**Portable induction bearing heater**

**Who and why**
- Maintenance fitters warm ball bearings so that they slide onto shafts. Oil baths are dirty, flames ruin rings, and bench heaters are too heavy to carry.

**Work**
- ISO 15 ball bearings from 20 mm bore up to a 6318 (90 × 190 × 43 mm, 4.9 kg), with no loose exchange parts.
- Heat a 6318 from 20 to 110 °C within 20 minutes.
- Temperature settable up to 180 °C, measured on the inner ring; heating stops by itself with a signal.
- Residual magnetism below 2 A/cm.
- The bearing stands on the bench unattended.

**Handling**
- Whole kit: 5 kg at most.
- Control unit: 380 × 140 × 140 mm at most, without plugs, with a place to lay small parts.
- At least 0.6 m of reach from unit to bearing.
- Used in work gloves; no hand force above 20 N.
- Leads, connectors and moving parts survive an 80 N pull.

**Supply and safety**
- 230 V, 50/60 Hz, at most 400 W, so that it can share a small site generator.
- Takes the customer's own IEC 60320 C13 cord.
- EN 61000-3-2 for harmonics.
- Reinforced insulation between mains and anything the user handles at the bearing.

**Environment**
- Workshop bench, 5 to 40 °C, oily hands, metal swarf.

**Volume and cost**
- 2,000 a year.
- Factory cost below €300 a kit, with tooling spread over three years.

# The design

**What a 20 mm bore allows**

The largest bearing sets the energy and the smallest sets the core. Warming 4.9 kg of steel by 90 K takes 4.9 × 460 × 90 = 203 kJ. In 20 minutes that is 170 W, plus roughly 50 W lost to the air. I aim for about 300 W in the ring and 350 W from the mains.

Whatever carries the flux must pass a 20 mm bore, because exchange bars are ruled out. The obvious core is steel at mains frequency. A solid 19.5 mm limb at 1.5 T induces 4.44 × 50 × 1.5 × 299 × 10⁻⁶ = 0.10 V round the ring. The inner ring of a 6318 has about 0.15 mΩ and the outer about 0.26 mΩ, so together they take some 105 W at best. That is over half an hour, so steel is out.

A ferrite limb of only 14 mm, at 37 kHz and a modest 0.1 T, induces 4.44 × 37,000 × 0.1 × 154 × 10⁻⁶ = 2.5 V. The ring is then a single shorted turn that heats readily. The price is an inverter and a brittle core.

**A clamp that closes through the ring**

The core has to open. A U with a loose bar is simple, but the bar gets lost, and a gloved hand must seat it on two faces every time. A 0.5 mm gap at the limb alone corresponds to μ₀ × 20² × 154 mm² / 0.5 mm = 155 µH, the same order as the coil itself, so a badly seated bar would detune the circuit. I choose two hinged U halves whose ground poles meet in the same place each time. The poles stand 0.3 mm proud of the mouldings and are the closed stop.

The window is 52 mm wide and 57 mm deep. A 6318 is 43 mm wide and 50 mm from bore to outside, but a heavy 6414 (70 × 180 × 42 mm) is 55 mm, and a window of 54 mm would miss it by 1 mm. The limb is 19.5 mm at its root and, with draft, 18.8 mm at the poles. No metal may encircle it, since that would be another shorted turn. So its skin is plastic, 1.2 mm thick.

Putting all 20 turns in one jaw would keep wires off the hinge. In one layer of 2.1 mm litz they need 42 mm of leg, and a half-core has under 28 mm. I put 10 turns in each jaw and let two insulated leads cross the hinge in funnel-shaped wells. Core, former, winding and lid are then the same in both jaws, which the cost aim favours: every tool saved at, say, €12,000 is €2 on each of 6,000 kits.

With 100 to 120 µH, 165 nF in series resonates near 37 kHz. At the current limit the coils see about 340 V. The flux in the 21 × 19 mm wound leg is √2 × 340 / (2π × 36,000 × 20 × 385 × 10⁻⁶) = 0.28 T, below the saturation of hot MnZn ferrite. Much of this flux strays past the ring, so the wound leg and yoke are stouter than the limb.

**Hinge and spring**

The hinge lies outside the flux loop, 111.5 mm from the limb's axis. The jaw opens 35°, which leaves about 61 mm between the limbs. A torsion spring of 2 mm wire, seven turns on 11 mm, gives about 0.39 N·m shut, against 0.18 N·m from the jaw's own weight, so the clamp stays shut in any attitude. Open, it gives 0.75 N·m, or 7 N at the limb. Spring and pin are austenitic stainless, because the stray field would heat a magnetic steel more. Hard-drawn 301 is still somewhat magnetic, so the spring's heating has to be measured.

If someone forces the open jaw with 80 N, its heels press on the other jaw 15 mm from the axis with 80 × 111.5 / 15 = 595 N. Each pair of lugs takes half, about 20 MPa across the eye of the thinner lug.

**What touches a ring at 180 °C**

Jaws, lids, probe body and cradle are glass-filled PPS. Milling two jaws from bar would take perhaps an hour each, some €120 of a €300 kit, so they are moulded as open cups. Silicone potting holds the cores, leads out heat and keeps oil off the splices. A thermistor on the first winding cuts the drive at about 120 °C.

The cradle is one shallow V with 15° flanks, so it seats rings up to 190 mm outside without adjustment, though the clamp fouls its sides on small ones. The probe holds itself to the bearing with two samarium-cobalt magnets, which stand on a 0.2 mm stainless shoe. The shoe is 8.5 mm wide, but the inner ring of the smallest bearings has a face of only 2 to 4 mm, and the limb fills the bore. A thermocouple between the magnets, 4.25 mm from the shoe's edge, could miss that ring. So it is welded 1.5 mm from the shoe's tip, just ahead of the magnets. The limb has about 1 mm of play in a 20 mm bore, so with the tip against the limb the junction lies 0.5 to 1.5 mm in from the bore's edge. That edge is rounded by up to about 1 mm, so the tip belongs on the side where the limb touches the bore: there the junction is 1.5 mm in, on the flat face.

**The box**

The box never touches the hot ring, so I chose ABS V-0 with 2.5 mm walls; its inside temperature is still to be measured. The panel slopes 13° towards the fitter, with a sealed keypad at the back and a 10 mm deep tray in front. Round keys are 18 mm across, for gloves.

One 85 × 215 mm power board lies in the base. The four bridge transistors stand along its edge on an extruded heat sink, over slots in the floor; warm air leaves through slots at the rear. There is no fan to draw in swarf. The slots are 2.5 mm wide, though, and chips could still fall through, so polyamide mesh with 0.5 mm openings is glued over them from inside. It insulates, and sheds no wires onto the board. A 6 mH line choke tames the harmonics. An isolating transformer makes the clamp circuit float, and the windings' wire is triple-insulated.

I buy the C14 inlet with switch and fuse, and the M12 power connector for the clamp (630 V, 16 A). The front wall is thickened to 3.7 mm round that socket, because a knock on the plug bends it there.

**Putting it together**

The transistors go loosely on the sink, the board is set over their legs, the screws are tightened and the legs soldered. The power board is then lacquered, with its connectors masked. That unit drops into the base, over the floor mesh, where the sink is screwed from below and the board from above. The rear mesh, keypad, control board and probe socket go on the upper shell, and four screws from below close the box.

In the clamp, coils and cores go into the jaws first. The second winding's leads are threaded through both wells and spliced while the jaws are still apart. Then come arbor, spring, pin and clip. The jaws are potted with the poles held together, so the potting sets the cores where they meet, and the lids are bonded last.

**Against the brief**

- Bearing range: met in the window, not yet shown at a 20 mm bore. The deepest ring, the 6414, takes 55 mm of the 57 mm window and leaves 2 mm. A 6415 (75 × 190 × 45 mm) is 57.5 mm deep and does not fit, but it is wider and heavier than the 6318 and so lies beyond the range. The limb is 19.5 mm at its thickest. Near the poles, where a 20 mm bore spans both halves, it is about 19 mm, so they must line up within 1 mm. The hinge's play alone can use that up: 0.3 mm between the lugs, and 0.7 mm at the limb from the pin's 0.08 mm. Closing on such a bore has to be tried, and the hinge tightened if it catches. The 6318 has 7 mm to spare in depth and 9 mm in width.
- Heating time: to be tested. I expect 13 to 18 minutes, with 240 to 300 W in the ring and 50 W lost.
- 180 °C setting, automatic stop and signal: to be tested. The coil's cut-out may interrupt long runs at the top setting, so the coil's heat balance has to be worked out there. On the smallest bearings the junction reaches the inner ring's flat face when the probe's tip is set against the limb, on the side where the limb touches the bore; its reading there is to be tested.
- Residual magnetism: to be tested. The coil's field fades at switch-off, but the probe's magnets may leave a local trace. If it exceeds 2 A/cm, a spring clip must replace them.
- Standing unattended: met for a 6318, which tips sideways only past about 11°. Missed for slim rings: one 140 mm outside and 16 mm wide tips at under 7°. The cradle needs a sliding stop that holds it upright against one side; how high it must be, and how it locks under an oily glove, has to be worked out. Small rings, lighter than the clamp, are to be tested with it on. Missed too for small rings: one of 47 mm outside has its centre 33 mm up, and the clamp, its hinge end on the bench, reaches about 16 mm below that, into sides 21 mm high. Such rings are heated out of the cradle; up to what size has to be worked out. Lower sides would clear the clamp but hold a slim ring less well, so sides and stop have to be worked out together.
- Mass: about 4.5 kg estimated, even with a carrying case, which isn't drawn yet; to be weighed.
- Control unit: met, about 342 × 125 × 121 mm over its sockets, with the tray.
- Reach: met, 0.75 m of clamp cable with its plug, and a longer probe lead.
- Hand force: met if the jaw is gripped from its middle outwards. Spring and jaw weight need 8 N at the limb and 17 N halfway along. Missed on the coil block, at over 20 N: the jaw needs a moulded grip further out, which the model lacks. Pulling off the probe and the plugs is to be tested.
- Work gloves: to be tested, at the keys first; the arrows are 14 mm wide and about 3 mm from the round keys.
- 80 N pull: the hinge pin holds on paper, as 300 N a side over 3 mm bends it to some 80 MPa, against about 200 MPa at yield. The lug eyes aren't shown to hold: the hole's notch and the strength of hot PPS have to be worked in. Heels, cable sleeve and connectors are to be tested.
- Supply: C14 inlet met; 350 W is the design figure, and it and the harmonics are to be tested.
- Reinforced insulation: designed in, to be proved by test.
- Oil and swarf: the keypad and clamp are sealed, but the box has open vents and must stay dry. Swarf could bridge live parts in there, so the vents have a fine mesh and the power board a lacquer coat; the heat sink has to be tested with both. Swarf on the poles opens a gap, so they need wiping.
- 5 to 40 °C: to be tested, at the heat sink first.
- Cost: not costed; parts, labour and tooling must be priced before release. Shared jaw parts, moulding and a sawn extrusion serve it.

One weak spot stays open: the brittle cores if the clamp is dropped. Bumpers or a softer bedding must be worked out, then drop-tested. Another is not settled: the leads that flex at the hinge. They must pass a flex test for the clamp's whole life, then the insulation test. The probe's reading and the magnets' grip must be checked on the thinnest ring, where the shoe lies across inner and outer ring alike. Heat sink temperature and flux in the yoke also need measuring.

The model that follows has neither the cradle's stop, nor sides that clear the clamp on small rings, nor the jaw's moulded grip. All three, and the flex test, must be done before release.

design.py (build123d, millimetres) builds the pieces and their assembly, and ends with product, the parts list, where each made piece names the folder of its shop programs. Its other words: bodies: what moves as one, the first standing still; joins: how the copies of a body hold; joints: a tree, each at 0 in the pose drawn; holds_by: the pair that keeps a setting, or hand, or load; lifted: off the floor for this move; stops: copies that meet at the end of a range; springs: their two ends; order: each copy with the way it comes from, and how far; show: about six seconds of the product at work; yearly: how many are made in a year; spec: the ratings, loads, sizes and flows of such a product; turn: leaves its place by turning; harnesses: wires and cables with their ends, holds and runs, cut to length; fills: oil, gas, sand, potting or vacuum in a vessel, not drawn. Part 1 of 2:

FILE: design.py
"""Portable high-frequency induction bearing heater: control box, hinged ferrite clamp, magnetic probe and cradle."""
from functools import cache
from math import asin, atan2, cos, degrees, hypot, radians, sin, tan

from build123d import *


UP = (Align.CENTER, Align.CENTER, Align.MIN)
DOWN = (Align.CENTER, Align.CENTER, Align.MAX)

# Control box
BOX_W, BOX_L, WALL, EDGE_R = 124, 330, 2.5, 3.5
FOOT_H, SEAM, FRONT_H, SLOPE = 3, 41, 46, 13
BASE_DRAFT, SHELL_DRAFT, RECESS_DRAFT = 8, 4, 17
LIP_H, LIP_PLAY = 1.5, 0.2
TRAY, TRAY_Y, TRAY_DEPTH = (93, 126), -156, 10
PILOT, CLEAR, BOSS_D = 2.3, 3.4, 6  # for 2.9 mm thread-forming screws
CASE_POSTS = [(x, y, z) for y, z in ((-128, 40), (145, 103)) for x in (-43, 43)]
POST_BORE = 7
FEET = [(x, y) for x in (-42, 42) for y in (-112, 112)]
VENT_W, VENT_Z = 2.5, 95
MESH_T, FLOOR_MESH, REAR_MESH = 0.5, (15, 92), (63, 28)  # keeps swarf out of the vents
SOCKET_X, SOCKET_Z, SOCKET_BACK, SOCKET_THREAD = -33, 27, 10, 16  # M16 x 1.5
PLUG_THREAD = 12  # M12 x 1, IEC 61076-2-111
SOCKET_FLATS, SOCKET_WALL = 15, 3.7
INLET_Z, INLET_CUT, INLET_FLANGE, INLET_PANEL = 23, (27.5, 47.5), (31, 51.5), 2  # IEC 60320 C14
INLET_DEPTH, TAB_L = 24, 8
INLET_TABS = {"L": (7, -15.5), "N": (-7, -15.5), "PE": (0, -11.5),
              "L in": (4, 10.5), "N in": (-4, 10.5), "L out": (4, 17.5), "N out": (-4, 17.5)}
JACK_Y, JACK_Z, JACK_D, JACK_BACK, JACK_SCREWS, JACK_FLANGE = 116, 82, 12, 11.5, (-10.5, 10.5), 1.5
PLUG_L, BOOT_L, PROBE_PLUG_L = 48, 22, 16
CABLE_D, LEAD_D = 5.5, 2.8

# Keypad, about its middle
KEYPAD, KEYPAD_Y, KEYPAD_R = (106, 88), 270, 3
CIRCUIT_T, FILM_T, EMBOSS_H, EMBOSS_RUN, DOME_D, DOME_H, DOME_SEAT = 0.8, 0.3, 0.6, 0.5, 8.4, 0.5, 8.8
KEYPAD_T = CIRCUIT_T + 2 * FILM_T
WINDOWS, WINDOW_Y, WINDOW_H, WINDOW_R = ((-30.5, 31), (0, 12)), 24, 17, 2.5
LAMP, LAMP_D = (-10.5, 29), 3  # wide enough for the cutter
KEY_D, ARROW_W, KEY_ROWS, ARROW_X, ROUND_X = 18, 14, (24.5, 0.5), 19, 37.5
KEYS = [(x, y) for x in (ARROW_X, ROUND_X) for y in KEY_ROWS]
KEY_PLUG = (38, -34)
KEY_NETS = ["KEY_UP", "KEY_DOWN", "KEY_MODE", "KEY_START", "GND"]
CONTROL_NETS = ["+5V", "GND", "PWM_A", "PWM_B", "RUN", "CURRENT", "PHASE", "GND"]

# Boards and heat sink
PCB_T, PCB_HOLE = 1.6, 3.2
CONTROL, CONTROL_Y, CONTROL_DROP, CONTROL_BOSS_H = (100, 58), 7, 9.5, 7.9
CONTROL_SCREWS = [(-44, -17), (44, -17), (-44, 8), (44, 31)]
POWER, POWER_MID, POWER_Z = (85, 215), (-9.5, -9.5), 12
POWER_SCREWS = [(-47, -111), (28, -111), (-47, -25), (-11, -25), (-47, 66), (5.5, 44.5)]
SINK_X, SINK_Y, SINK_Z, SINK_L, SINK_H = 34, -25, 10, 80, 40
SINK_BACK, SINK_DEPTH, FIN_T, FIN_PITCH, PORT_X, PORT_D = 5, 17, 2.5, 9.5, 12.5, 8
SINK_PORTS, EARTH_PORT = (-2.5 * FIN_PITCH, 2.5 * FIN_PITCH), FIN_PITCH / 2
PORT_TAP, FET_TAP, EARTH_LUG_T, WASHER_T = 11, 7, 0.8, 0.5
FET_PITCH, FET_Z, FET_T, INSULATOR_T, PAD_R = 19, 24, 5, 0.5, 2  # TO-247
FETS = [FET_PITCH * k for k in (1.5, 0.5, -0.5, -1.5)]
LEG_PITCH, LEG_OFFSET = 5.45, 2.6  # TO-247
LEG_X = SINK_X - INSULATOR_T - LEG_OFFSET

# Clamp: x from the hinge end to the limb, z from the pole faces outward
JAW_L, JAW_T, JAW_H, JAW_R, JAW_DRAFT = 117, 32, 44, 4, 0.75
BLOCK_L, THROAT, LIMB_X, LIMB_D, POLE_PROUD = 38.5, 26, 105, 19.5, 0.3  # the limb passes an ISO 15 bore of 20
JAW_WALL, LIMB_WALL, HINGE_WALL, BOND = 1.6, 1.2, 3.4, 0.15
CORE_D, POLE_CHAMFER = 14, 0.5
COIL_LEG, COIL_LEG_R, COIL_X, YOKE_W, YOKE_H = (21, 19), 4, 21.5, 25, 11.5  # 0.22 T at full power, 0.28 T at most
YOKE_Z, COIL_Z, LID_Z = THROAT + JAW_WALL + BOND, POLE_PROUD + JAW_WALL, JAW_H - JAW_WALL
FORMER_PLAY, FORMER_TUBE, FORMER_RIM, FORMER_WALL, FORMER_L = 0.3, 1.4, 4, 1, 25.5  # margins round the leg, flange, length
LITZ_D, SENSOR_D, SENSOR_L, SENSOR_Z = 2.1, 2.5, 9, 9
WELL_X, WELL_H, WELL_MOUTH, WELL_NECK, WELL_WALL = 4, 25, (3.5, 20.5), (3, 6), 1
LINK_Y, LINK_PITCH, LINK_SLACK = 7, 2.9, 7  # the two leads that cross the hinge
HINGE_X, LUG_R, LUG_RISE, OPENING = -6.5, 5.5, 22, 35
FIXED_LUGS, MOVING_LUGS = (11.9, 14.4), (8.6, 11.6)  # set wide, to either side of the spring
PIN_BORE, PIN_D, PIN_CHAMFER, PIN_HEAD, PIN_PLAY = 5, 4.92, 0.3, (7.5, 1), 0.25
CLIP_GROOVE, CLIP_D, CLIP_T, GROOVE_W = 3.2, 7, 0.6, 0.7  # DIN 6799
PIN_GRIP = 2 * (FIXED_LUGS[1] + PIN_PLAY)
PIN_L = PIN_GRIP + GROOVE_W + 1
HEEL_R, HEEL_Z, HEEL_BACK = 2, 15, 8
SPRING_WIRE, SPRING_R, SPRING_PITCH, SPRING_TURNS, SPRING_LEG = 2, 5.5, 2.1, 7, 16  # 390 N mm shut, 750 N mm open
ARBOR_D, ARBOR_BORE, ARBOR_L = 8.5, 5.1, 16.5
CABLE_Z, SLEEVE_NECK, SLEEVE_L, COLLAR_D = 37, 8, 10, 10
SLEEVE_FLANGE = (10, 12, 1.5)

# Bearing, cradle and probe
BORE, OUTSIDE, WIDTH, RING_R, BALL_D, BALLS = 90, 190, 43, 3, 31.75, 8  # ISO 15, 6318
BEARING_Z, LEAN = 107, 37
CRADLE_ENDS, CRADLE_W, CRADLE_H, CRADLE_DRAFT = (-72, 46), 70, 21, 8
CRADLE_WALL, SEAT_SLOPE, SEAT_W = 2, 15, 53
PROBE_AT, PROBE_TURN, PROBE_L, PROBE_W, PROBE_H, PROBE_R, PROBE_NOSE = (35, 39), -30, 56, 8.5, 6.4, 1.5, 4.5
NOSE_RISE, NOSE_RAMP = 0.8, 3
HEAD_L, SHOE_T, HANDLE_Z, LEAD_Z, POCKET = 28, 0.2, 1, 3.7, (26, 6, 5.2)
JUNCTION_X = 1.5 - PROBE_NOSE  # near the tip, for ring faces only 2 wide
MAGNET, MAGNET_X, MAGNET_Y = (15, 2, 4.5), 5, 1.8


def slant(height, angle):
    return height * tan(radians(angle))


def jaw_inset(z):
    return slant(JAW_H - z, JAW_DRAFT)


def end_wall(side, x, z):
    """The outside of the base's front (-1) or rear (1) wall."""
    return Plane((x, side * (BOX_L / 2 - slant(SEAM - z, BASE_DRAFT)), z), (-side, 0, 0), (0, side, -slant(1, BASE_DRAFT)))


PANEL = Plane(Location((0, -BOX_L / 2, FRONT_H), (SLOPE, 0, 0)) * Pos(0, KEYPAD_Y))
SOCKET = end_wall(-1, SOCKET_X, SOCKET_Z)
INLET = Plane(end_wall(1, 0, INLET_Z).location * Location((0, 0, INLET_PANEL - WALL), 90))
JACK = Plane(Location((slant(JACK_Z - SEAM, SHELL_DRAFT) - BOX_W / 2, JACK_Y, JACK_Z), (0, SHELL_DRAFT - 90, 90 - SLOPE)))
SINK_POSTS = [(SINK_X + PORT_X, SINK_Y + y, SINK_Z) for y in SINK_PORTS]
HEEL = Vector(jaw_inset(HEEL_Z) - HINGE_X - HEEL_R, -HEEL_Z).rotate(Axis.Z, -OPENING)
# Each spring leg leans in until its tip lies on a jaw's end wall
SPRING_LEAN = degrees(asin((jaw_inset(SPRING_LEG) - HINGE_X - SPRING_WIRE / 2) / hypot(SPRING_LEG, SPRING_R)) - atan2(SPRING_R, SPRING_LEG))
SPRING_WRAP = 360 * SPRING_TURNS - 2 * SPRING_LEAN


def posts(inset):
    """The room in the base's hollow screw posts."""
    with BuildPart() as room:
        for x, y, z in CASE_POSTS + SINK_POSTS:
            with Locations((x, y, z - WALL + inset)):
                Cone(POST_BORE / 2 + inset + slant(z, 1.5), POST_BORE / 2 + inset, z, align=DOWN)
    return room.part


@cache
def base_body(inset=0):
    with BuildPart() as body:
        with BuildSketch(Plane.XY.offset(SEAM)):
            Rectangle(BOX_W - 2 * inset, BOX_L - 2 * inset)
        extrude(amount=FOOT_H + inset - SEAM)
        draft(body.faces().filter_by(Axis.Z, reverse=True), Plane.XY.offset(SEAM), -BASE_DRAFT)
        fillet(body.edges().filter_by_position(Axis.Z, 0, SEAM - 1), EDGE_R - inset)
        add(posts(inset), mode=Mode.SUBTRACT)
    return body.part


def socket_hole():
    with BuildPart() as hole:
        with BuildSketch(Plane(SOCKET.offset(-SOCKET_WALL / 2).origin, (1, 0, 0), (0, -1, 0)).offset(-4)):
            Circle(SOCKET_THREAD / 2 + 0.45)
            Rectangle(SOCKET_FLATS + 0.2, 2 * SOCKET_THREAD, mode=Mode.INTERSECT)  # keeps the socket from turning
        extrude(amount=60)
    return hole.part


def inlet_hole():
    with BuildPart() as hole:
        with BuildSketch(INLET):  # thins the wall to the inlet's panel
            RectangleRounded(INLET_FLANGE[0] + 0.8, INLET_FLANGE[1] + 0.8, 2)
        extrude(amount=60, dir=(0, 1, 0))
        with BuildSketch(INLET.offset(-INLET_PANEL / 2)):
            RectangleRounded(*INLET_CUT, 2)
        extrude(amount=WALL, dir=(0, 1, 0), both=True)
    return hole.part


def make_base():
    with BuildPart() as base:
        add(base_body())
        add(base_body(WALL), mode=Mode.SUBTRACT)
        add((posts(WALL) - posts(0)).split(Plane.XY.offset(SEAM), Keep.TOP))  # the rear posts rise to the shell's bosses
        with BuildSketch(SOCKET.offset(0.5 - WALL)), Locations((0, -5)):  # takes a knock on the plug
            Trapezoid(38, 35, 88)
        extrude(amount=WALL - 0.5 - SOCKET_WALL)
        with BuildSketch(Plane.XY.offset(SEAM)):  # lip
            for inset, mode in (((WALL + LIP_PLAY) / 2, Mode.ADD), (WALL - 0.1, Mode.SUBTRACT)):
                RectangleRounded(BOX_W - 2 * inset, BOX_L - 2 * inset, EDGE_R - inset, mode=mode)
        extrude(amount=LIP_H)
        with Locations(*[(x, y, POWER_Z) for x, y in POWER_SCREWS]):
            Cone(BOSS_D / 2 + 0.2, BOSS_D / 2, POWER_Z - FOOT_H - 1, align=DOWN)
            Cylinder(PILOT / 2, 7, align=DOWN, mode=Mode.SUBTRACT)
        with Locations(*CASE_POSTS, *SINK_POSTS):
            Cylinder(CLEAR / 2, 2 * WALL, align=DOWN, mode=Mode.SUBTRACT)
        with BuildSketch(Plane.XY.offset(FOOT_H)):  # air inlets under the fins
            with Locations((SINK_X + PORT_X - 1, SINK_Y)):
                with Locations(*[(0, k * FIN_PITCH) for k in (-4.5, -3.75, -1.4, -0.7, 0, 0.7, 1.4, 3.75, 4.5)]):
                    SlotOverall(12, VENT_W)
        extrude(amount=WALL, mode=Mode.SUBTRACT)
        add([socket_hole(), inlet_hole()], mode=Mode.SUBTRACT)
    return base.part


@cache
def shell_body(inset=0):
    with BuildPart() as body:
        with BuildSketch(Plane.XY.offset(SEAM)):
            Rectangle(BOX_W - 2 * inset, BOX_L - 2 * inset)
        extrude(amount=100, taper=SHELL_DRAFT)
        split(bisect_by=PANEL.offset(-inset), keep=Keep.BOTTOM)
        fillet(body.edges().filter_by_position(Axis.Z, SEAM + 0.5, 200), EDGE_R - inset)
        inward = Plane(PANEL.offset(-inset).location * Rot(0, 180, 0))
        with BuildSketch(inward):
            with Locations((0, TRAY_Y)):
                RectangleRounded(TRAY[0] + 1.5 * inset, TRAY[1] + 1.5 * inset, 3.5 + 0.75 * inset)
        extrude(amount=TRAY_DEPTH, taper=RECESS_DRAFT, mode=Mode.SUBTRACT)
        with BuildSketch(inward):
            RectangleRounded(KEYPAD[0] + 1.4 + inset / 4, KEYPAD[1] + 1.4 + 2 * inset, KEYPAD_R + 0.7)
        extrude(amount=KEYPAD_T, taper=RECESS_DRAFT, mode=Mode.SUBTRACT)
    return body.part


def jack_holes():
    with BuildPart() as holes:
        with BuildSketch(JACK.offset(-WALL / 2)) as outline:
            Circle(JACK_D / 2 + 0.3)
            with Locations(*[(x, 0) for x in JACK_SCREWS]):
                Circle(1.25)
        for reach in (60, -WALL):
            extrude(outline.sketch, reach, dir=(-1, 0, 0))
    return holes.part


def rear_vents():
    with BuildPart() as vents:
        with BuildSketch(Plane.XZ.offset(10 - BOX_L / 2)):
            with Locations((0, VENT_Z)), GridLocations(7, 0, 9, 1):
                SlotOverall(24, VENT_W, rotation=90)
        extrude(amount=-60)
    return vents.part


def make_upper_shell(drilled=True):
    with BuildPart() as shell:
        add(shell_body())
        add(shell_body(WALL), mode=Mode.SUBTRACT)
        with BuildSketch(Plane.XY.offset(SEAM)):  # step for the lip
            RectangleRounded(BOX_W - WALL + LIP_PLAY, BOX_L - WALL + LIP_PLAY, EDGE_R - (WALL - LIP_PLAY) / 2)
        extrude(amount=LIP_H + LIP_PLAY, mode=Mode.SUBTRACT)
        with Locations(*CASE_POSTS):
            Cone(BOSS_D / 2, BOSS_D / 2 + 0.25, 13, align=UP)
            Cone(PILOT / 2 + 0.06, PILOT / 2 - 0.06, 11.5, align=UP, mode=Mode.SUBTRACT)
        for x, y in CONTROL_SCREWS:
            seat = PANEL.location * Pos(x, y, -CONTROL_DROP)
            for rise in (0, CONTROL_BOSS_H):
                with BuildSketch(Pos(0, 0, rise) * seat * Pos(0, -0.5)):
                    Circle(BOSS_D / 2 + slant(rise, 1.5))
            loft()
            if drilled:
                with Locations(seat):  # right through; the keypad seals them
                    Cylinder(PILOT / 2, CONTROL_DROP, align=UP, mode=Mode.SUBTRACT)
        with BuildSketch(PANEL):  # openings for the display and the keypad's plug
            with Locations((-20, WINDOW_Y)):
                RectangleRounded(55, WINDOW_H + 1, 1.5)
            with Locations(KEY_PLUG):
                RectangleRounded(19, 11, 1.5)
        extrude(amount=KEYPAD_T + WALL + 1, dir=(0, 0, -1), mode=Mode.SUBTRACT)
        add([jack_holes(), rear_vents()], mode=Mode.SUBTRACT)
    return shell.part


def keypad_outline(windows=True):
    with BuildSketch() as outline:
        RectangleRounded(*KEYPAD, KEYPAD_R)
        if windows:
            for x, width in WINDOWS:
                with Locations((x, WINDOW_Y)):
                    RectangleRounded(width, WINDOW_H, WINDOW_R, mode=Mode.SUBTRACT)
            with Locations(LAMP):
                Circle(LAMP_D / 2, mode=Mode.SUBTRACT)
    return outline.sketch


def key_outline(x, inset):
    with BuildSketch() as outline:
        if x == ROUND_X:
            Circle(KEY_D / 2 - inset)
        else:
            with Locations((0, -KEY_D / 2)):
                Ellipse(ARROW_W / 2 - inset, KEY_D - inset)
            split(bisect_by=Plane.XZ.offset(KEY_D / 2 - inset), keep=Keep.BOTTOM)
    return outline.sketch


def key_embossing(z):
    """Up, down, mode and start/stop, standing on z. Each has a raised rim; the film inside it lies on the dome and flexes."""
    rim, dish = ((0, 0), (EMBOSS_H, EMBOSS_RUN)), ((EMBOSS_H, 3 * EMBOSS_RUN), (DOME_H - FILM_T, 4 * EMBOSS_RUN))
    with BuildPart() as keys:
        for x, y in KEYS:
            place = Location((x, y, z), 180 * KEY_ROWS.index(y))
            for sections, mode in ((rim, Mode.ADD), (dish, Mode.SUBTRACT)):
                loft([place * Pos(0, 0, rise) * key_outline(x, inset) for rise, inset in sections], ruled=True, mode=mode)
    return keys.part


def make_key_overlay():
    with BuildPart() as overlay:
        extrude(keypad_outline(), FILM_T)
        add(key_embossing(FILM_T))
        add(key_embossing(0), mode=Mode.SUBTRACT)
    return overlay.part


def make_key_spacer():
    """Red film: it locates the domes and is the display's filter."""
    with BuildPart() as spacer:
        extrude(keypad_outline(windows=False), FILM_T)
        with Locations(*KEYS):
            Hole(DOME_SEAT / 2)
    return spacer.part


def make_key_circuit():
    with BuildPart() as circuit:
        extrude(keypad_outline(), CIRCUIT_T)
    return circuit.part


def make_snap_dome():
    r = DOME_D / 2
    with BuildPart() as dome:
        Cone(r, r / 3, DOME_H, align=UP)
        Cone(r - 0.5, r / 3 - 0.1, DOME_H - 0.1, align=UP, mode=Mode.SUBTRACT)
    return dome.part


def make_control_board():
    with BuildPart() as board:
        with BuildSketch(), Locations((0, CONTROL_Y)):
            RectangleRounded(*CONTROL, 2)
        extrude(amount=PCB_T)
        with Locations(*CONTROL_SCREWS):
            Hole(PCB_HOLE / 2)
    return board.part


def make_power_board():
    with BuildPart() as board:
        with BuildSketch(), Locations(POWER_MID):
            RectangleRounded(*POWER, 2)
        extrude(amount=PCB_T)
        with Locations(*POWER_SCREWS):
            Hole(PCB_HOLE / 2)
        with Locations(*[(LEG_X, SINK_Y + y) for y in FETS]), GridLocations(0, LEG_PITCH, 1, 3):
            Hole(0.75)
    return board.part


def sink_section():
    with BuildSketch() as section:
        Rectangle(SINK_BACK, SINK_L, align=(Align.MIN, Align.CENTER))
        with GridLocations(0, FIN_PITCH, 1, 8):
            Rectangle(SINK_DEPTH, FIN_T, align=(Align.MIN, Align.CENTER))
        with Locations(*[(PORT_X, y) for y in (EARTH_PORT, *SINK_PORTS)]):
            Circle(PORT_D / 2)
    return section.sketch


def make_heat_sink():
    with BuildPart() as sink:
        extrude(sink_section(), SINK_H)
        with Locations(*[(PORT_X, y) for y in SINK_PORTS]):  # M3, to the base
            Hole(1.5, PORT_TAP)
        with Locations((PORT_X, EARTH_PORT, SINK_H)):  # M4, earth
            Hole(2, PORT_TAP)
        with Locations(Plane.YZ), Locations(*[(y, FET_Z) for y in FETS]):  # M3, transistors
            Hole(1.5, FET_TAP)
    return sink.part


def make_insulator():
    with BuildPart() as pad:
        with BuildSketch(), Locations((0, -7)):
            RectangleRounded(SINK_L, 33, PAD_R)
        extrude(amount=INSULATOR_T)
        with Locations(*[(x, 0) for x in FETS]):
            Hole(PCB_HOLE / 2)
    return pad.part


def make_transistor():
    with BuildPart() as fet:
        with Locations((0, -4.2)):
            Box(15.9, 20.8, FET_T, align=UP)
        with Locations((0, -19, LEG_OFFSET)), GridLocations(LEG_PITCH, 0, 3, 1):
            Box(1.3, 10, 0.6)
        Hole(1.8)
    return fet.part


@cache
def jaw_body(inset=0):
    rim = Plane((0, 0, JAW_H), (1, 0, 0), (0, 0, -1))
    with BuildPart() as body:
        with BuildSketch(rim), Locations((JAW_L / 2, 0)):  # yoke
            RectangleRounded(JAW_L - 2 * inset, JAW_T - 2 * inset, JAW_R - inset)
        extrude(amount=JAW_H - THROAT - inset, taper=JAW_DRAFT)
        fillet(body.edges().group_by(Axis.Z)[0], 3 - inset)
        with BuildSketch(rim), Locations((BLOCK_L / 2, 0)):  # coil block
            RectangleRounded(BLOCK_L - 2 * inset, JAW_T - 2 * inset, JAW_R - inset)
        extrude(amount=JAW_H - POLE_PROUD - inset, taper=JAW_DRAFT)
        r = LIMB_D / 2 - inset * LIMB_WALL / JAW_WALL
        with Locations((LIMB_X, 0, POLE_PROUD)):
            Cone(r - slant(YOKE_Z, JAW_DRAFT), r, YOKE_Z, align=UP)
    return body.part


def hinge_lugs(inner, outer, heel):
    with BuildPart() as lugs:
        with BuildSketch(Plane.XZ), Locations((HINGE_X, 0)):
            Circle(LUG_R)
            tangent = Vector(LUG_R, 0).rotate(Axis.Z, 155)
            Polygon((0, POLE_PROUD), (2 - HINGE_X, POLE_PROUD), (2 - HINGE_X, LUG_RISE), tangent, align=None)
            if heel:  # meets the other jaw's end wall when fully open
                Polygon((2 - HINGE_X, LUG_RISE), (-HEEL_BACK, 0), HEEL - (HEEL_R, 0), HEEL + (HEEL_R, 0), (-HINGE_X, POLE_PROUD), align=None)
                with Locations(HEEL):
                    Circle(HEEL_R)
        extrude(amount=-JAW_T)
        for y, side in ((inner, 1), (outer, -1)):  # drafted for both the cavity and the slide
            split(bisect_by=Plane((HINGE_X, y, 0), z_dir=(slant(1, JAW_DRAFT), side, slant(1, JAW_DRAFT))))
        mirror(about=Plane.XZ)
    return lugs.part


def leg_outline(margin=0, z=0):
    """The core's wound leg, grown by a margin."""
    with BuildSketch(Plane.XY.offset(z)) as outline:
        RectangleRounded(COIL_LEG[0] + 2 * margin, COIL_LEG[1] + 2 * margin, COIL_LEG_R + margin)
    return outline.sketch


def link_well(side):
    """A funnel outside the potted room: it leads the link in, and its slack bows across the mouth."""
    with BuildPart() as well:
        for z, y, size in ((0, 0, WELL_MOUTH), (WELL_H, side * LINK_Y, WELL_NECK)):
            with BuildSketch(Plane.XY.offset(z)), Locations((WELL_X, y)):
                RectangleRounded(*size, size[0] / 2 - 0.1)
        loft(ruled=True)
    return well.part


def coil_room(side):
    with BuildPart() as room:
        add(jaw_body(JAW_WALL))
        for z, y, (depth, width) in ((0, 0, WELL_MOUTH), (WELL_H, side * LINK_Y, WELL_NECK)):  # wall of the well
            with BuildSketch(Plane.XY.offset(z)), Locations((0, y)):
                RectangleRounded(2 * (WELL_X + WELL_WALL) + depth, width + 2.4 * WELL_WALL, depth / 2)
        loft(ruled=True, mode=Mode.SUBTRACT)
        with BuildSketch():  # backs the lugs and the stop
            Rectangle(2 * HINGE_WALL, JAW_T)
        extrude(amount=LUG_RISE, taper=JAW_DRAFT, mode=Mode.SUBTRACT)
    return room.part


def jaw(lugs, side, drilled):
    with BuildPart() as part:
        add([jaw_body(), hinge_lugs(*lugs, heel=side < 0)])
        add([coil_room(side), link_well(side)], mode=Mode.SUBTRACT)
        split(bisect_by=Plane.XY.offset(LID_Z), keep=Keep.BOTTOM)
        floor = part.faces().filter_by(Plane.XY).filter_by_position(Axis.Z, 0, 2 * POLE_PROUD).sort_by(SortBy.AREA)[-1]
        fillet(floor.inner_wires()[0].edges(), 0.8)  # the link slides over this edge
        extrude(Pos(COIL_X, 0) * leg_outline(1), COIL_Z, mode=Mode.SUBTRACT)
        with Locations(Plane.XZ), Locations((HINGE_X, 0)):
            if drilled:
                Hole(PIN_BORE / 2)
    return part.part


def cable_slot():
    with BuildPart() as slot, Locations((0, 0, CABLE_Z - SLEEVE_NECK / 2)):
        Box(3 * JAW_WALL, SLEEVE_NECK, LID_Z - CABLE_Z + SLEEVE_NECK / 2, align=UP)
    return slot.part


def make_fixed_jaw(drilled=True):
    with BuildPart() as part:
        add(jaw(FIXED_LUGS, 1, drilled))
        add(cable_slot(), mode=Mode.SUBTRACT)
    return part.part


def make_moving_jaw(drilled=True):
    return jaw(MOVING_LUGS, -1, drilled)


def make_jaw_lid():
    with BuildPart() as lid:
        with BuildSketch():
            RectangleRounded(JAW_L, JAW_T, JAW_R)
        extrude(amount=JAW_WALL, taper=2)
        fillet(lid.edges().group_by(Axis.Z)[-1], 1.2)
        with BuildSketch():  # lip
            for inset, mode in ((JAW_WALL + LIP_PLAY, Mode.ADD), (JAW_WALL + LIP_PLAY + 1.2, Mode.SUBTRACT)):
                RectangleRounded(JAW_L - 2 * inset, JAW_T - 2 * inset, JAW_R - inset, mode=mode)
        extrude(amount=-LIP_H)
    return lid.part


def make_core(stock=0):
    """The wound leg and the yoke carry the stray flux too, and are stouter than the limb."""
    near, far = COIL_X - COIL_LEG[0] / 2, LIMB_X + CORE_D / 2 + 1
    with BuildPart() as core:
        with BuildSketch(Plane.XY.offset(YOKE_Z)), Locations(((near + far) / 2, 0)):
            RectangleRounded(far - near, YOKE_W, COIL_LEG_R)
        extrude(amount=YOKE_H)
        chamfer(core.edges().group_by(Axis.Z)[-1], 0.8)
        split(bisect_by=Plane((near, 0, YOKE_Z + 3), z_dir=(1, 0, -1)))  # room for the cable
        extrude(Pos(COIL_X, 0) * leg_outline(z=-stock), YOKE_Z + stock)
        with Locations((LIMB_X, 0, YOKE_Z)):
            Cylinder(CORE_D / 2, YOKE_Z + stock, align=DOWN)
        chamfer(core.edges().group_by(Axis.Z)[0], POLE_CHAMFER + stock)
    return core.part


def turned(*profile):
    """A round piece from its (radius, z) corners."""
    with BuildPart() as part:
        with BuildSketch(Plane.XZ):
            Polygon(*profile, align=None)
        revolve(axis=Axis.Z)
    return part.part


def make_former():
    flange = [(FORMER_TUBE, 0), (FORMER_RIM, 0.08), (FORMER_RIM, FORMER_WALL - 0.08), (FORMER_TUBE, FORMER_WALL)]
    with BuildPart() as former:
        loft([leg_outline(margin, foot + z) for foot in (0, FORMER_L - FORMER_WALL) for margin, z in flange], ruled=True)
        extrude(leg_outline(FORMER_PLAY), FORMER_L, taper=-0.55, mode=Mode.SUBTRACT)
    return former.part


def make_winding():
    with BuildPart() as winding:  # one layer of triple-insulated litz wire, as one solid
        extrude(leg_outline(FORMER_TUBE + LITZ_D) - leg_outline(FORMER_TUBE), FORMER_L - 2 * FORMER_WALL)
    return winding.part


def make_thermistor():
    with BuildPart() as bead:
        Cylinder(SENSOR_D / 2, SENSOR_L, align=UP)
        fillet(bead.edges().group_by(Axis.Z)[0], 1)
    return bead.part


def make_cable_sleeve():
    """Vulcanised onto the cable's jacket. The flange takes a pull, and the square neck a twist."""
    bore, neck, collar, rim = CABLE_D / 2, SLEEVE_NECK / 2, COLLAR_D / 2, LID_Z - CABLE_Z
    with BuildPart() as sleeve:
        add(turned((0, 0), (collar, 0), (collar, 1.5), (neck, 2.5), (bore + 0.7, SLEEVE_L), (0, SLEEVE_L)))
        with Locations(((rim - neck) / 2, 0)):
            Box(rim + neck, SLEEVE_NECK, JAW_WALL, align=DOWN)
        with Locations((rim - LIP_H - SLEEVE_FLANGE[0] / 2, 0, -JAW_WALL)):
            Box(*SLEEVE_FLANGE, align=DOWN)
        Hole(bore)
    return sleeve.part


def make_hinge_pin():
    """A slip fit in all four lugs, between its head and a clip."""
    r, head, groove = PIN_D / 2, PIN_HEAD[0] / 2, CLIP_GROOVE / 2
    return turned((0, -PIN_HEAD[1]), (head, -PIN_HEAD[1]), (head, 0), (r, 0), (r, PIN_GRIP), (groove, PIN_GRIP), (groove, PIN_GRIP + GROOVE_W),
                  (r, PIN_GRIP + GROOVE_W), (r, PIN_L - PIN_CHAMFER), (r - PIN_CHAMFER, PIN_L), (0, PIN_L))


def make_pin_clip():
    with BuildPart() as clip:
        with BuildSketch():
            Circle(CLIP_D / 2)
            Circle(CLIP_GROOVE / 2, mode=Mode.SUBTRACT)
            Polygon((0, -1.2), (CLIP_D / 2, -1.6), (CLIP_D / 2, 1.6), (0, 1.2), align=None, mode=Mode.SUBTRACT)
        extrude(amount=CLIP_T)
    return clip.part


def make_spring_arbor():
    """Keeps the coil centred on the pin, so that no preload is lost."""
    return turned((ARBOR_BORE / 2, 0), (ARBOR_D / 2, 0), (ARBOR_D / 2, ARBOR_L), (ARBOR_BORE / 2, ARBOR_L))


def spring_path():
    height = SPRING_PITCH * SPRING_WRAP / 360
    with BuildLine() as path:
        coil = Helix(SPRING_PITCH, height, SPRING_R, center=(0, 0, -height / 2))
        leg = Vector(0, SPRING_LEG)
        Line(coil @ 0 - leg, coil @ 0)
        Line(coil @ 1, coil @ 1 + leg.rotate(Axis.Z, SPRING_WRAP))
    return path.wire()


def make_closing_spring():
    path = spring_path()
    with BuildPart() as spring:
        with BuildSketch(Plane(path @ 0, z_dir=path % 0)):
            Circle(SPRING_WIRE / 2)
        sweep(path=path)
    return spring.part


@cache
def cradle_body(inset=0):
    toe, back = CRADLE_ENDS[0] + inset, CRADLE_ENDS[1] - inset
    top = CRADLE_H - inset
    with BuildPart() as body:
        with BuildSketch(Plane.XZ):
            with BuildLine():
                Polyline((toe, 4 - 0.7 * inset), (toe, 0), (back, 0), (back, top), (0, top))
                TangentArc((0, top), (toe, 4 - 0.7 * inset), tangent=(-1, 0))
            make_face()
        extrude(amount=CRADLE_W, both=True)
        with BuildSketch(), Locations(((toe + back) / 2, 0)):
            Rectangle(back - toe, CRADLE_W - 2 * inset)
        extrude(amount=CRADLE_H + 1, taper=CRADLE_DRAFT, mode=Mode.INTERSECT)
        fillet(body.edges().filter_by_position(Axis.Z, 0.5, CRADLE_H), 3 - inset)
        apex, half = BEARING_Z - (OUTSIDE / 2 + inset) / cos(radians(SEAT_SLOPE)), SEAT_W / 2 + inset
        for x in (toe, 0, -toe):  # the V bears any ring that fits the clamp over its whole width
            with BuildSketch(Plane.YZ.offset(x)):
                low, high = slant(abs(x), SEAT_SLOPE), 2 * CRADLE_H
                Polygon(*[(side * (half + slant(z, 1)), apex + z) for side, z in ((-1, low), (1, low), (1, high), (-1, high))], align=None)
        loft(ruled=True, mode=Mode.SUBTRACT)
    return body.part


def make_cradle():
    with BuildPart() as cradle:
        with BuildSketch(), GridLocations(48, 0, 2, 1):  # ribs under the seat
            Rectangle(1.2, CRADLE_W)
        extrude(amount=CRADLE_H, taper=-0.75)
        add(cradle_body(CRADLE_WALL / 2), mode=Mode.INTERSECT)
        add(cradle_body() - cradle_body(CRADLE_WALL))
    return cradle.part


def lead_bore():
    with BuildPart(Plane.YZ.offset(HEAD_L - PROBE_NOSE - 3)) as bore:
        with Locations((0, LEAD_Z)):
            Cone(LEAD_D / 2, LEAD_D / 2 + slant(80, 0.55), 80, align=UP)
    return bore.part


def make_probe_body():
    with BuildPart() as body:
        with BuildSketch(Plane.XY.offset(HANDLE_Z)), Locations((PROBE_L / 2 - PROBE_NOSE, 0)):
            RectangleRounded(PROBE_L, PROBE_W, PROBE_R)
        extrude(amount=PROBE_H + NOSE_RISE - HANDLE_Z, taper=2)
        with BuildSketch(Plane.XZ) as step, Locations((MAGNET_X, PROBE_H)):  # the nose stands above the handle
            Polygon((-PROBE_L, NOSE_RISE), (-NOSE_RAMP, NOSE_RISE), (0, 0), (PROBE_L, 0), (0, PROBE_H), align=None)
            fillet(step.vertices().sort_by(Axis.X)[1:-1].sort_by(Axis.Y)[:2], NOSE_RAMP)
        extrude(amount=PROBE_W, both=True, mode=Mode.SUBTRACT)
        top = body.faces().filter_by(lambda face: face.normal_at().Z > 0.9)
        fillet(top.edges().filter_by(lambda edge: top.edges().count(edge) == 1), 1)
        with Locations((0, 0, SHOE_T)):
            add(make_probe_shoe(HANDLE_Z - SHOE_T))
        with BuildSketch(), Locations((HEAD_L / 2 - PROBE_NOSE, 0)):  # room for magnets and junction
            RectangleRounded(*POCKET[:2], 0.5)
        extrude(amount=POCKET[2], taper=1, mode=Mode.SUBTRACT)
        add(lead_bore(), mode=Mode.SUBTRACT)
    return body.part


def make_probe_shoe(thickness=SHOE_T):
    with BuildPart() as shoe:
        with BuildSketch(), Locations((HEAD_L / 2 - PROBE_NOSE, 0)):
            RectangleRounded(HEAD_L, PROBE_W, PROBE_R)
        extrude(amount=thickness)
    return shoe.part


def make_magnet():
    """Two stand on the shoe and press it on the ring; the junction lies just ahead of them, and its wires run between them."""
    with BuildPart() as magnet:
        Box(*MAGNET, align=UP)
    return magnet.part


def make_bearing():
    pitch = (BORE + OUTSIDE) / 4
    with BuildPart() as cage:
        Cylinder(pitch + 7, 4)
        with PolarLocations(pitch, BALLS):
            Sphere(BALL_D / 2 + 2, rotation=(0, 90, 0))
        with BuildSketch():
            Circle(pitch + 6.5)
            Circle(pitch - 6.5, mode=Mode.SUBTRACT)
        extrude(amount=WIDTH, both=True, mode=Mode.INTERSECT)
        with Locations((0, 0, 1.5), (0, 0, -1.5)), PolarLocations(pitch, BALLS, 180 / BALLS):
            Sphere(3)  # rivet heads
    with BuildPart() as bearing:
        Cylinder(OUTSIDE / 2, WIDTH)
        Hole(BORE / 2)
        fillet(bearing.edges().filter_by(GeomType.CIRCLE), RING_R)
        with BuildSketch(Plane.XZ), Locations((pitch, 0)):
            Rectangle(21, WIDTH)
            Circle(BALL_D / 2 - 0.2)
        revolve(axis=Axis.Z, mode=Mode.SUBTRACT)
        with PolarLocations(pitch, BALLS):
            Sphere(BALL_D / 2)
        add(cage.part)
    return bearing.part


def make_clamp_socket():
    r = SOCKET_THREAD / 2
    with BuildPart() as socket:
        add(turned((0, 0), (9.5, 0), (9.5, 2), (r, 2), (r, 9), (PLUG_THREAD / 2, 9), (PLUG_THREAD / 2, 2), (0, 2)))
        with BuildSketch():
            Circle(r)
            Rectangle(SOCKET_FLATS, 2 * SOCKET_THREAD, mode=Mode.INTERSECT)
        extrude(amount=-SOCKET_BACK)
    return socket.part


def make_socket_nut():
    return nut(SOCKET_THREAD, 19, 3)


def make_clamp_plug():
    with BuildPart() as plug:
        r = PLUG_THREAD / 2
        add(turned((0, 3), (r, 3), (r, 9), (9, 9), (9, 17), (7.2, 17), (7.2, 19), (8, 19), (8, 28),
                   (6.8, 42), (6, 43), (6, PLUG_L), (0, PLUG_L)))
        with Locations((0, 0, 13)), PolarLocations(9, 24):  # grip of the locking ring
            Box(0.6, 0.9, 6, mode=Mode.SUBTRACT)
    return plug.part


def make_plug_boot():
    return turned((0, 0), (5, 0), (CABLE_D / 2 + 0.8, BOOT_L), (0, BOOT_L))  # straight, as moulded


def make_probe_socket():
    with BuildPart() as socket:
        with BuildSketch():
            Ellipse(14, 8.5)
        extrude(amount=JACK_FLANGE)
        with Locations((0, 0, JACK_FLANGE + 1)):
            Cylinder(JACK_D / 2, JACK_BACK + JACK_FLANGE + 1, align=DOWN)
            Hole(4.5, 8)
        with Locations(*[(x, 0) for x in JACK_SCREWS]):
            Hole(1.2)
    return socket.part


def make_probe_plug():
    with BuildPart() as plug:
        seat = JACK_FLANGE + 1
        add(turned((0, -5), (4.5, -5), (4.5, seat), (6.5, seat), (6.5, 7), (5.5, 7.5), (5.5, 12), (4, 12), (4, PROBE_PLUG_L), (0, PROBE_PLUG_L)))
        with Locations((0, 0, seat + 2)), PolarLocations(6.5, 12):
            Box(0.8, 1.2, 5, mode=Mode.SUBTRACT)
        with Locations((0, 0, PROBE_PLUG_L - 2)):  # cable clamp and its two screws
            Box(6, 13, 4)
            with GridLocations(0, 8.6, 1, 2):
                Cylinder(1.5, 9, rotation=(0, 90, 0))
    return plug.part


def make_mains_inlet():
    with BuildPart() as inlet:
        with BuildSketch():
            RectangleRounded(*INLET_FLANGE, 2)
        extrude(amount=3)
        with BuildSketch():
            RectangleRounded(INLET_CUT[0] - 0.4, INLET_CUT[1] - 0.4, 2.3)
        extrude(amount=-INLET_DEPTH)
        with BuildSketch(Plane.XY.offset(3)), Locations((0, -13.5)):
            Polygon((-12.3, -8.3), (12.3, -8.3), (12.3, 3.3), (7.3, 8.3), (-7.3, 8.3), (-12.3, 3.3), align=None)
        extrude(amount=-16.5, mode=Mode.SUBTRACT)
        with Locations(*[(*INLET_TABS[pin], -14) for pin in ("L", "N", "PE")]):
            Box(2, 4, 15.5, align=UP)
        with Locations(*[(*tab, -INLET_DEPTH) for tab in INLET_TABS.values()]):
            Box(0.8, 4.8, TAB_L, align=DOWN)
        with Locations((0, 14, 3)):
            Box(19.2, 13, 18, mode=Mode.SUBTRACT)  # the rocker's well
        with BuildSketch(Plane.XZ):  # snaps
            edge = INLET_CUT[0] / 2
            Polygon((edge - 0.5, -INLET_PANEL - 0.1), (edge - 0.5, -INLET_PANEL - 7), (edge + 0.7, -INLET_PANEL - 0.1), align=None)
            mirror(about=Plane.YZ)
        extrude(amount=4, both=True)
        with BuildSketch(Plane.XY.offset(3)):  # fuse drawer
            Rectangle(24, 8)
            Rectangle(23, 7, mode=Mode.SUBTRACT)
        extrude(amount=-1.5, mode=Mode.SUBTRACT)
    return inlet.part


def make_mains_rocker():
    with BuildPart() as rocker:
        with BuildSketch(Plane.XZ):
            Polygon((-8.8, 3.2), (0, 1.8), (8.8, 3.2), (8.2, -3), (-8.2, -3), align=None)
        extrude(amount=6.3, both=True)
    return rocker.part


def make_floor_mesh():
    with BuildPart() as mesh:
        with BuildSketch():
            Rectangle(*FLOOR_MESH)
            with Locations(*[(2, y) for y in SINK_PORTS]):  # clears the heat sink's posts
                Rectangle(15, 14, mode=Mode.SUBTRACT)
        extrude(amount=MESH_T)
    return mesh.part


def make_rear_mesh():
    with BuildPart() as mesh:
        Box(*REAR_MESH, MESH_T, align=UP)
    return mesh.part


def make_foot():
    return turned((0, -FOOT_H), (5, -FOOT_H), (6, 0), (0, 0))


def make_lock_washer():
    with BuildPart() as washer:
        with BuildSketch():
            Circle(4)
            Circle(2.15, mode=Mode.SUBTRACT)
            with PolarLocations(4, 8):
                Rectangle(1.8, 1.2, mode=Mode.SUBTRACT)
        extrude(amount=WASHER_T)
    return washer.part


def make_spring_washer():
    return turned((1.6, 0), (3.5, 0), (3.5, WASHER_T), (1.6, WASHER_T))  # DIN 137, pressed flat


def screw(d, length, head_d, head_h):
    with BuildPart() as part:
        Cylinder(head_d / 2, head_h, align=UP)
        fillet(part.edges().group_by(Axis.Z)[-1], head_h / 2)
        Cylinder(d / 2, length, align=DOWN)
        with Locations((0, 0, head_h)), PolarLocations(0, 2, angular_range=180):
            Box(d, d / 4, head_h, mode=Mode.SUBTRACT)
    return part.part


def nut(d, flats, height):
    with BuildPart() as part:
        with BuildSketch():
            RegularPolygon(flats / 2, 6, major_radius=False)
            Circle(d / 2, mode=Mode.SUBTRACT)
        extrude(amount=height)
    return part.part


def coil_corner(i, j, z):
    """A place on a corner of the winding, with x pointing outward."""
    centre = (COIL_X + i * (COIL_LEG[0] / 2 - COIL_LEG_R), j * (COIL_LEG[1] / 2 - COIL_LEG_R), z)
    return Location(centre, degrees(atan2(j, i))) * Pos(COIL_LEG_R + FORMER_TUBE + LITZ_D, 0)

CLAMP_Z = (LUG_R - HINGE_X) * sin(radians(LEAN)) + FIXED_LUGS[1] * cos(radians(LEAN))
CLAMP_X = ((BEARING_Z - CLAMP_Z) * sin(radians(LEAN)) - OUTSIDE / 2 - BLOCK_L + jaw_inset(WIDTH / 2 - RING_R)) / cos(radians(LEAN))
WORK = Location((-88, -364, 0), 19)
MOVING = WORK * Location((CLAMP_X, 0, CLAMP_Z), (90, 0, LEAN))
FIXED = MOVING * Rot(180, 0, 0)
JAWS = (FIXED, MOVING)
HINGE = MOVING * Location((HINGE_X, 0, 0), (90, 0, 0))
SPRING = HINGE * Rot(0, 0, SPRING_LEAN)
SLEEVE = FIXED * Location((jaw_inset(CABLE_Z), 0, CABLE_Z), (0, -90 - JAW_DRAFT, 0))
THERMAL = FIXED * coil_corner(1, -1, SENSOR_Z) * Pos(SENSOR_D / 2, 0)  # on the side that the work heats
PROBE = WORK * Location((PROBE_AT[0], -WIDTH / 2, BEARING_Z + PROBE_AT[1]), (90, 0, PROBE_TURN))
FACE = PANEL.location
SINK = Pos(SINK_X, SINK_Y, SINK_Z)
EARTH = SINK * Pos(PORT_X, EARTH_PORT, SINK_H)
SINK_FACE = SINK * Plane((0, 0, FET_Z), (0, -1, 0), (-1, 0, 0)).location
MAINS = INLET.location
ROCKER = MAINS * Location((0, 14, 2), (0, -9, 0))
FRONT, SIDE = SOCKET.location, JACK.location
# The inside of the upper shell's rear wall, facing inward
REAR = Location((0, BOX_L / 2 - WALL - slant(VENT_Z - SEAM, SHELL_DRAFT), VENT_Z), (90 + SHELL_DRAFT, 0, 0))

if __name__ == "__main__":
    board_screw, case_screw, sink_screw = screw(2.9, 8, 5.5, 2.4), screw(2.9, 13, 5.5, 2.4), screw(3, 12, 5.6, 2.4)
    core, former, winding, lid = make_core(), make_former(), make_winding(), make_jaw_lid()
    assembly = Compound(children=[
        Location() * make_base(),  # Base-1
        Location() * make_upper_shell(),  # Upper shell-1
        *[Location((x, y, z - WALL), (180, 0, 0)) * case_screw for x, y, z in CASE_POSTS],  # Case screw
        *[Pos(x, y, FOOT_H) * make_foot() for x, y in FEET],  # Foot
        Pos(SINK_X + PORT_X - 1, SINK_Y, FOOT_H + WALL) * make_floor_mesh(),  # Floor mesh-1
        REAR * make_rear_mesh(),  # Rear mesh-1
        FACE * Pos(0, 0, -KEYPAD_T) * make_key_circuit(),  # Key circuit-1
        FACE * Pos(0, 0, -2 * FILM_T) * make_key_spacer(),  # Key spacer-1
        *[FACE * Pos(x, y, -2 * FILM_T) * make_snap_dome() for x, y in KEYS],  # Snap dome
        FACE * Pos(0, 0, -FILM_T) * make_key_overlay(),  # Key overlay-1
        FACE * Pos(0, 0, -CONTROL_DROP - PCB_T) * make_control_board(),  # Control board-1
        *[FACE * Location((x, y, -CONTROL_DROP - PCB_T), (180, 0, 0)) * board_screw for x, y in CONTROL_SCREWS],  # Board screw
        Pos(0, 0, POWER_Z) * make_power_board(),  # Power board-1
        *[Pos(x, y, POWER_Z + PCB_T) * board_screw for x, y in POWER_SCREWS],  # Board screw
        SINK * make_heat_sink(),  # Heat sink-1
        SINK_FACE * make_insulator(),  # Thermal pad-1
        *[SINK_FACE * Pos(-y, 0, INSULATOR_T) * make_transistor() for y in FETS],  # Transistor
        *[SINK_FACE * Pos(-y, 0, INSULATOR_T + FET_T) * make_spring_washer() for y in FETS],  # Spring washer
        *[SINK_FACE * Pos(-y, 0, INSULATOR_T + FET_T + WASHER_T) * sink_screw for y in FETS],  # Sink screw
        *[Location((x, y, z - WALL), (180, 0, 0)) * sink_screw for x, y, z in SINK_POSTS],  # Sink screw
        EARTH * Pos(0, 0, EARTH_LUG_T) * make_lock_washer(),  # Earth lock washer-1
        EARTH * Pos(0, 0, EARTH_LUG_T + WASHER_T) * screw(4, 8, 8, 3.1),  # Earth screw-1
        MAINS * make_mains_inlet(),  # Mains inlet-1
        ROCKER * make_mains_rocker(),  # Mains rocker-1
        FRONT * make_clamp_socket(),  # Clamp socket-1
        FRONT * Location((0, 0, -SOCKET_WALL), (180, 0, 0)) * make_socket_nut(),  # Socket nut-1
        FRONT * make_clamp_plug(),  # Clamp plug-1
        FRONT * Pos(0, 0, PLUG_L) * make_plug_boot(),  # Plug boot-1
        SIDE * make_probe_socket(),  # Probe socket-1
        *[SIDE * Pos(x, 0, JACK_FLANGE) * screw(2, 6, 4, 1.6) for x in JACK_SCREWS],  # Flange screw
        *[SIDE * Location((x, 0, -WALL), (180, 0, 30)) * nut(2, 4, 1.6) for x in JACK_SCREWS],  # Flange nut
        SIDE * make_probe_plug(),  # Probe plug-1
        FIXED * make_fixed_jaw(),  # Fixed jaw-1
        MOVING * make_moving_jaw(),  # Moving jaw-1
        *[place * core for place in JAWS],  # Core
        *[place * Pos(COIL_X, 0, COIL_Z) * former for place in JAWS],  # Former
        *[place * Pos(COIL_X, 0, COIL_Z + FORMER_WALL) * winding for place in JAWS],  # Winding
        *[place * Pos(JAW_L / 2, 0, LID_Z) * lid for place in JAWS],  # Jaw lid
        THERMAL * make_thermistor(),  # Thermistor-1
        SLEEVE * make_cable_sleeve(),  # Cable sleeve-1
        HINGE * Pos(0, 0, -PIN_GRIP / 2) * make_hinge_pin(),  # Hinge pin-1
        HINGE * Pos(0, 0, PIN_GRIP / 2) * make_pin_clip(),  # Pin clip-1
        HINGE * Pos(0, 0, -ARBOR_L / 2) * make_spring_arbor(),  # Spring arbor-1
        SPRING * make_closing_spring(),  # Closing spring-1
        PROBE * make_probe_body(),  # Probe body-1
        PROBE * make_probe_shoe(),  # Probe shoe-1
        *[PROBE * Pos(MAGNET_X, y, SHOE_T) * make_magnet() for y in (-MAGNET_Y, MAGNET_Y)],  # Probe magnet
        WORK * make_cradle(),  # Cradle-1
        WORK * Location((0, 0, BEARING_Z), (90, 0, 27.5)) * make_bearing(),  # Workpiece-1
    ])


def at(place, *point):
    return [round(v, 3) for v in (place * Pos(*point)).position]


def shift(place, *move):
    return (place * Pos(*move)).position - place.position


def way(place, *direction):
    return shift(place, *direction).normalized()


def copies(name, last, first=1):
    return [f"{name}-{k}" for k in range(first, last + 1)]


def made(name, material, finish, **more):
    return {name: {"folder": name.lower().replace(" ", "_"), "material": material, "finish": finish, **more}}


def bought(name, what, material, finish, grams, **more):
    return {name: {"bought": what, "material": material, "finish": finish, "grams": grams, **more}}


def thread(male, d, pitch, start, end):
    return {"male": male, "d": d, "pitch": pitch, "from": [0, 0, start], "to": [0, 0, end]}


def put(what, place=Location(), z=1, travel=30):
    return {"put": [what] if isinstance(what, str) else what, "from": way(place, 0, 0, z), "travel": travel}


def jaw_steps(name, k, *on_coil):
    return [{"put": [f"{name}-1"]},
            {"group": f"coil {k}", "steps": [{"put": [f"Former-{k}"]}, {"put": [f"Winding-{k}"], "in_place": "wound"}, *on_coil]},
            put(f"@coil {k}", JAWS[k - 1], 1, 50), put(f"Core-{k}", JAWS[k - 1], 1, 50)]


def end(copy, by, place, point, out, row=None, **more):
    return {"on": copy, "by": by, "at": at(place, *point), "out": way(place, *out), **({"row": way(place, *row)} if row else {}), **more}


def header(board, ref):
    return {"board": f"{board}-1", "ref": ref}


def spades(*tabs):
    tips = [Vector(*INLET_TABS[tab], -INLET_DEPTH - TAB_L) for tab in tabs]
    return end("Mains inlet-1", "spade 4.8", MAINS, sum(tips, Vector()) / len(tips), (0, 0, -1),
               pins={str(k): at(MAINS, tip) for k, tip in enumerate(tips, 1)})


def socket_pins(y, pitch):
    return end("Clamp socket-1", "solder", FRONT, (0, y, -SOCKET_BACK), (0, 0, -1), (1, 0, 0), pitch=pitch)


def coil_lead(k, high):
    """A winding's own wire: one lead rises from the low flange in a corner, the other leaves beside it at the high flange."""
    side = (-1, 1)[k - 1]
    if high:
        point = (COIL_X - COIL_LEG[0] / 2 - FORMER_TUBE - LITZ_D, side * (COIL_LEG[1] / 2 - COIL_LEG_R), FORMER_L - LITZ_D)
        return end(f"Winding-{k}", "lead", JAWS[k - 1], point, (-0.5, 0, 1))
    return end(f"Winding-{k}", "lead", JAWS[k - 1] * coil_corner(-1, side, COIL_Z + LITZ_D), (0, 0, 0), (0.4, 0, 1))


def splice(net, **mate):
    """Soldered outside the jaw once the leads are threaded, covered with two shrink caps, and laid in the potting under the lid."""
    return {"on": "Core-1", "by": "splice", "at": at(FIXED, *SPLICES[net], SPLICE_Z), "along": way(FIXED, -1 if mate else 1, 0, 0), **mate}


def fixed_lead(name, net, high, route, **mate):
    return {"name": name, "after": "@moving jaw", "ends": {"splice": splice(net, **mate), "coil": coil_lead(1, high)},
            "runs": [["splice", *route, "coil"]], "wires": [[net, "splice.1", "coil.1", LITZ, COIL_AMPS]]}


def moving_lead(name, net, high, route, tail, **mate):
    """A lead of the second winding. The potting holds it where it enters each well."""
    y = LINK_Y + (-LINK_PITCH if high else LINK_PITCH) / 2
    return {"name": name, "after": "@moving jaw", "ends": {"splice": splice(net, **mate), "coil": coil_lead(2, high)},
            "holds": {f"neck {k}": {"by": "glue", "on": f"{jaw}-1", "at": at(FIXED, WELL_X, y, z), "along": way(FIXED, 0, 0, 1)}
                      for k, jaw, z in ((1, "Fixed jaw", WELL_H), (2, "Moving jaw", -WELL_H))},
            "runs": [["splice", *route, "neck 1"], ["neck 2", *tail, "coil"],
                     {"via": ["neck 1", 2 * WELL_H + LINK_SLACK, at(FIXED, WELL_X, y - 12, 0), "neck 2"], "cover": "sleeve"}],
            "wires": [[net, "splice.1", "coil.1", LITZ, COIL_AMPS]]}


def leads(name, after, a, route, b, size, amps, wires, **cover):
    """Wires, each (net, colour), from pin to pin of two ends."""
    return {"name": name, "after": after, "ends": {"a": a, "b": b}, "runs": [{"via": ["a", *route, "b"], **cover}],
            "wires": [[net, f"a.{k}", f"b.{k}", f"{size} {colour}", amps] for k, (net, colour) in enumerate(wires, 1)]}


def stripped(kind, d, cores):
    """A cable from its plug to where its jacket stops, and its cores, each (net, end, size, colour, amps), from there on."""
    numbered = [(str(k), *core) for k, core in enumerate(cores, 1)]
    return {"cables": [{"kind": kind, "d": d, "from": "plug", "to": "strip",
                        "cores": [[net, k, k, f"{colour} {size}", amps] for k, net, _, size, colour, amps in numbered]}],
            "wires": [[net, f"strip.{k}", to, f"{size} {colour}", amps] for k, net, to, size, colour, amps in numbered]}


MAINS_WIRE, MAINS_AMPS, COIL_WIRE, COIL_AMPS, SIGNAL_WIRE, SIGNAL_AMPS = "0.75 mm2", 2.3, "AWG16 PTFE flex", 11.5, "AWG26", 0.01
LITZ = f"{COIL_WIRE} yellow"
SENSOR_WIRE, SPLICE_Z = "AWG26 PTFE", (YOKE_Z + YOKE_H + LID_Z) / 2
LINE, TANK, TYPE_K = (("L", "brown"), ("N", "blue")), (("COIL_A", "black"), ("COIL_B", "black")), (("TC+", "green"), ("GND", "white"))
SPLICES = {"COIL_A": (45, -4), "COIL_MID": (70, 0), "COIL_B": (45, 4)}
COLOURS = ["red", "black", "orange", "yellow", "green", "blue", "violet", "grey"]
CLAMP_CABLE_WAY = [[-35, -275, 3], [-62, -294, 3], [-88, -270, 3], [-84, -200, 3], [-82, -150, 3], [-104, -128, 3], [-126, -150, 3],
                   [-145, -192, 3], [-190, -190, 3], [-231, -222, 3], [-262, -301, 3], [-255, -360, 3], [-228, -373, 3]]
PROBE_LEAD_WAY = [[-100, 112, 78], [-125, 103, 62], [-150, 60, 36], [-144, 16, 15], [-106, -44, 2], [-72, -110, 2], [-68, -230, 2],
                  [-58, -292, 9], [-25, -305, 2], [-5, -240, 2], [34, -222, 2], [73, -286, 15], [49, -330, 65]]
HARNESSES = [
    leads("Switch links", "Mains inlet-1", spades("L", "N"), [40], spades("L in", "N in"), MAINS_WIRE, MAINS_AMPS, LINE),
    leads("Mains", "Earth screw-1", spades("L out", "N out"), [110, [10, 104, 50], [-30, 90, 58]], header("Power board", "J1"),
          MAINS_WIRE, MAINS_AMPS, LINE),
    leads("Output", "Earth screw-1", header("Power board", "J2"), [48], socket_pins(3, 5), COIL_WIRE, COIL_AMPS, TANK, cover="twisted"),
    leads("Thermistor link", "Earth screw-1", header("Power board", "J4"), [115, [-45, -95, 40], [-32, -128, 30]], socket_pins(-1.5, 8),
          SENSOR_WIRE, SIGNAL_AMPS, (("PTC", "grey"), ("GND", "white")), cover="sleeve"),
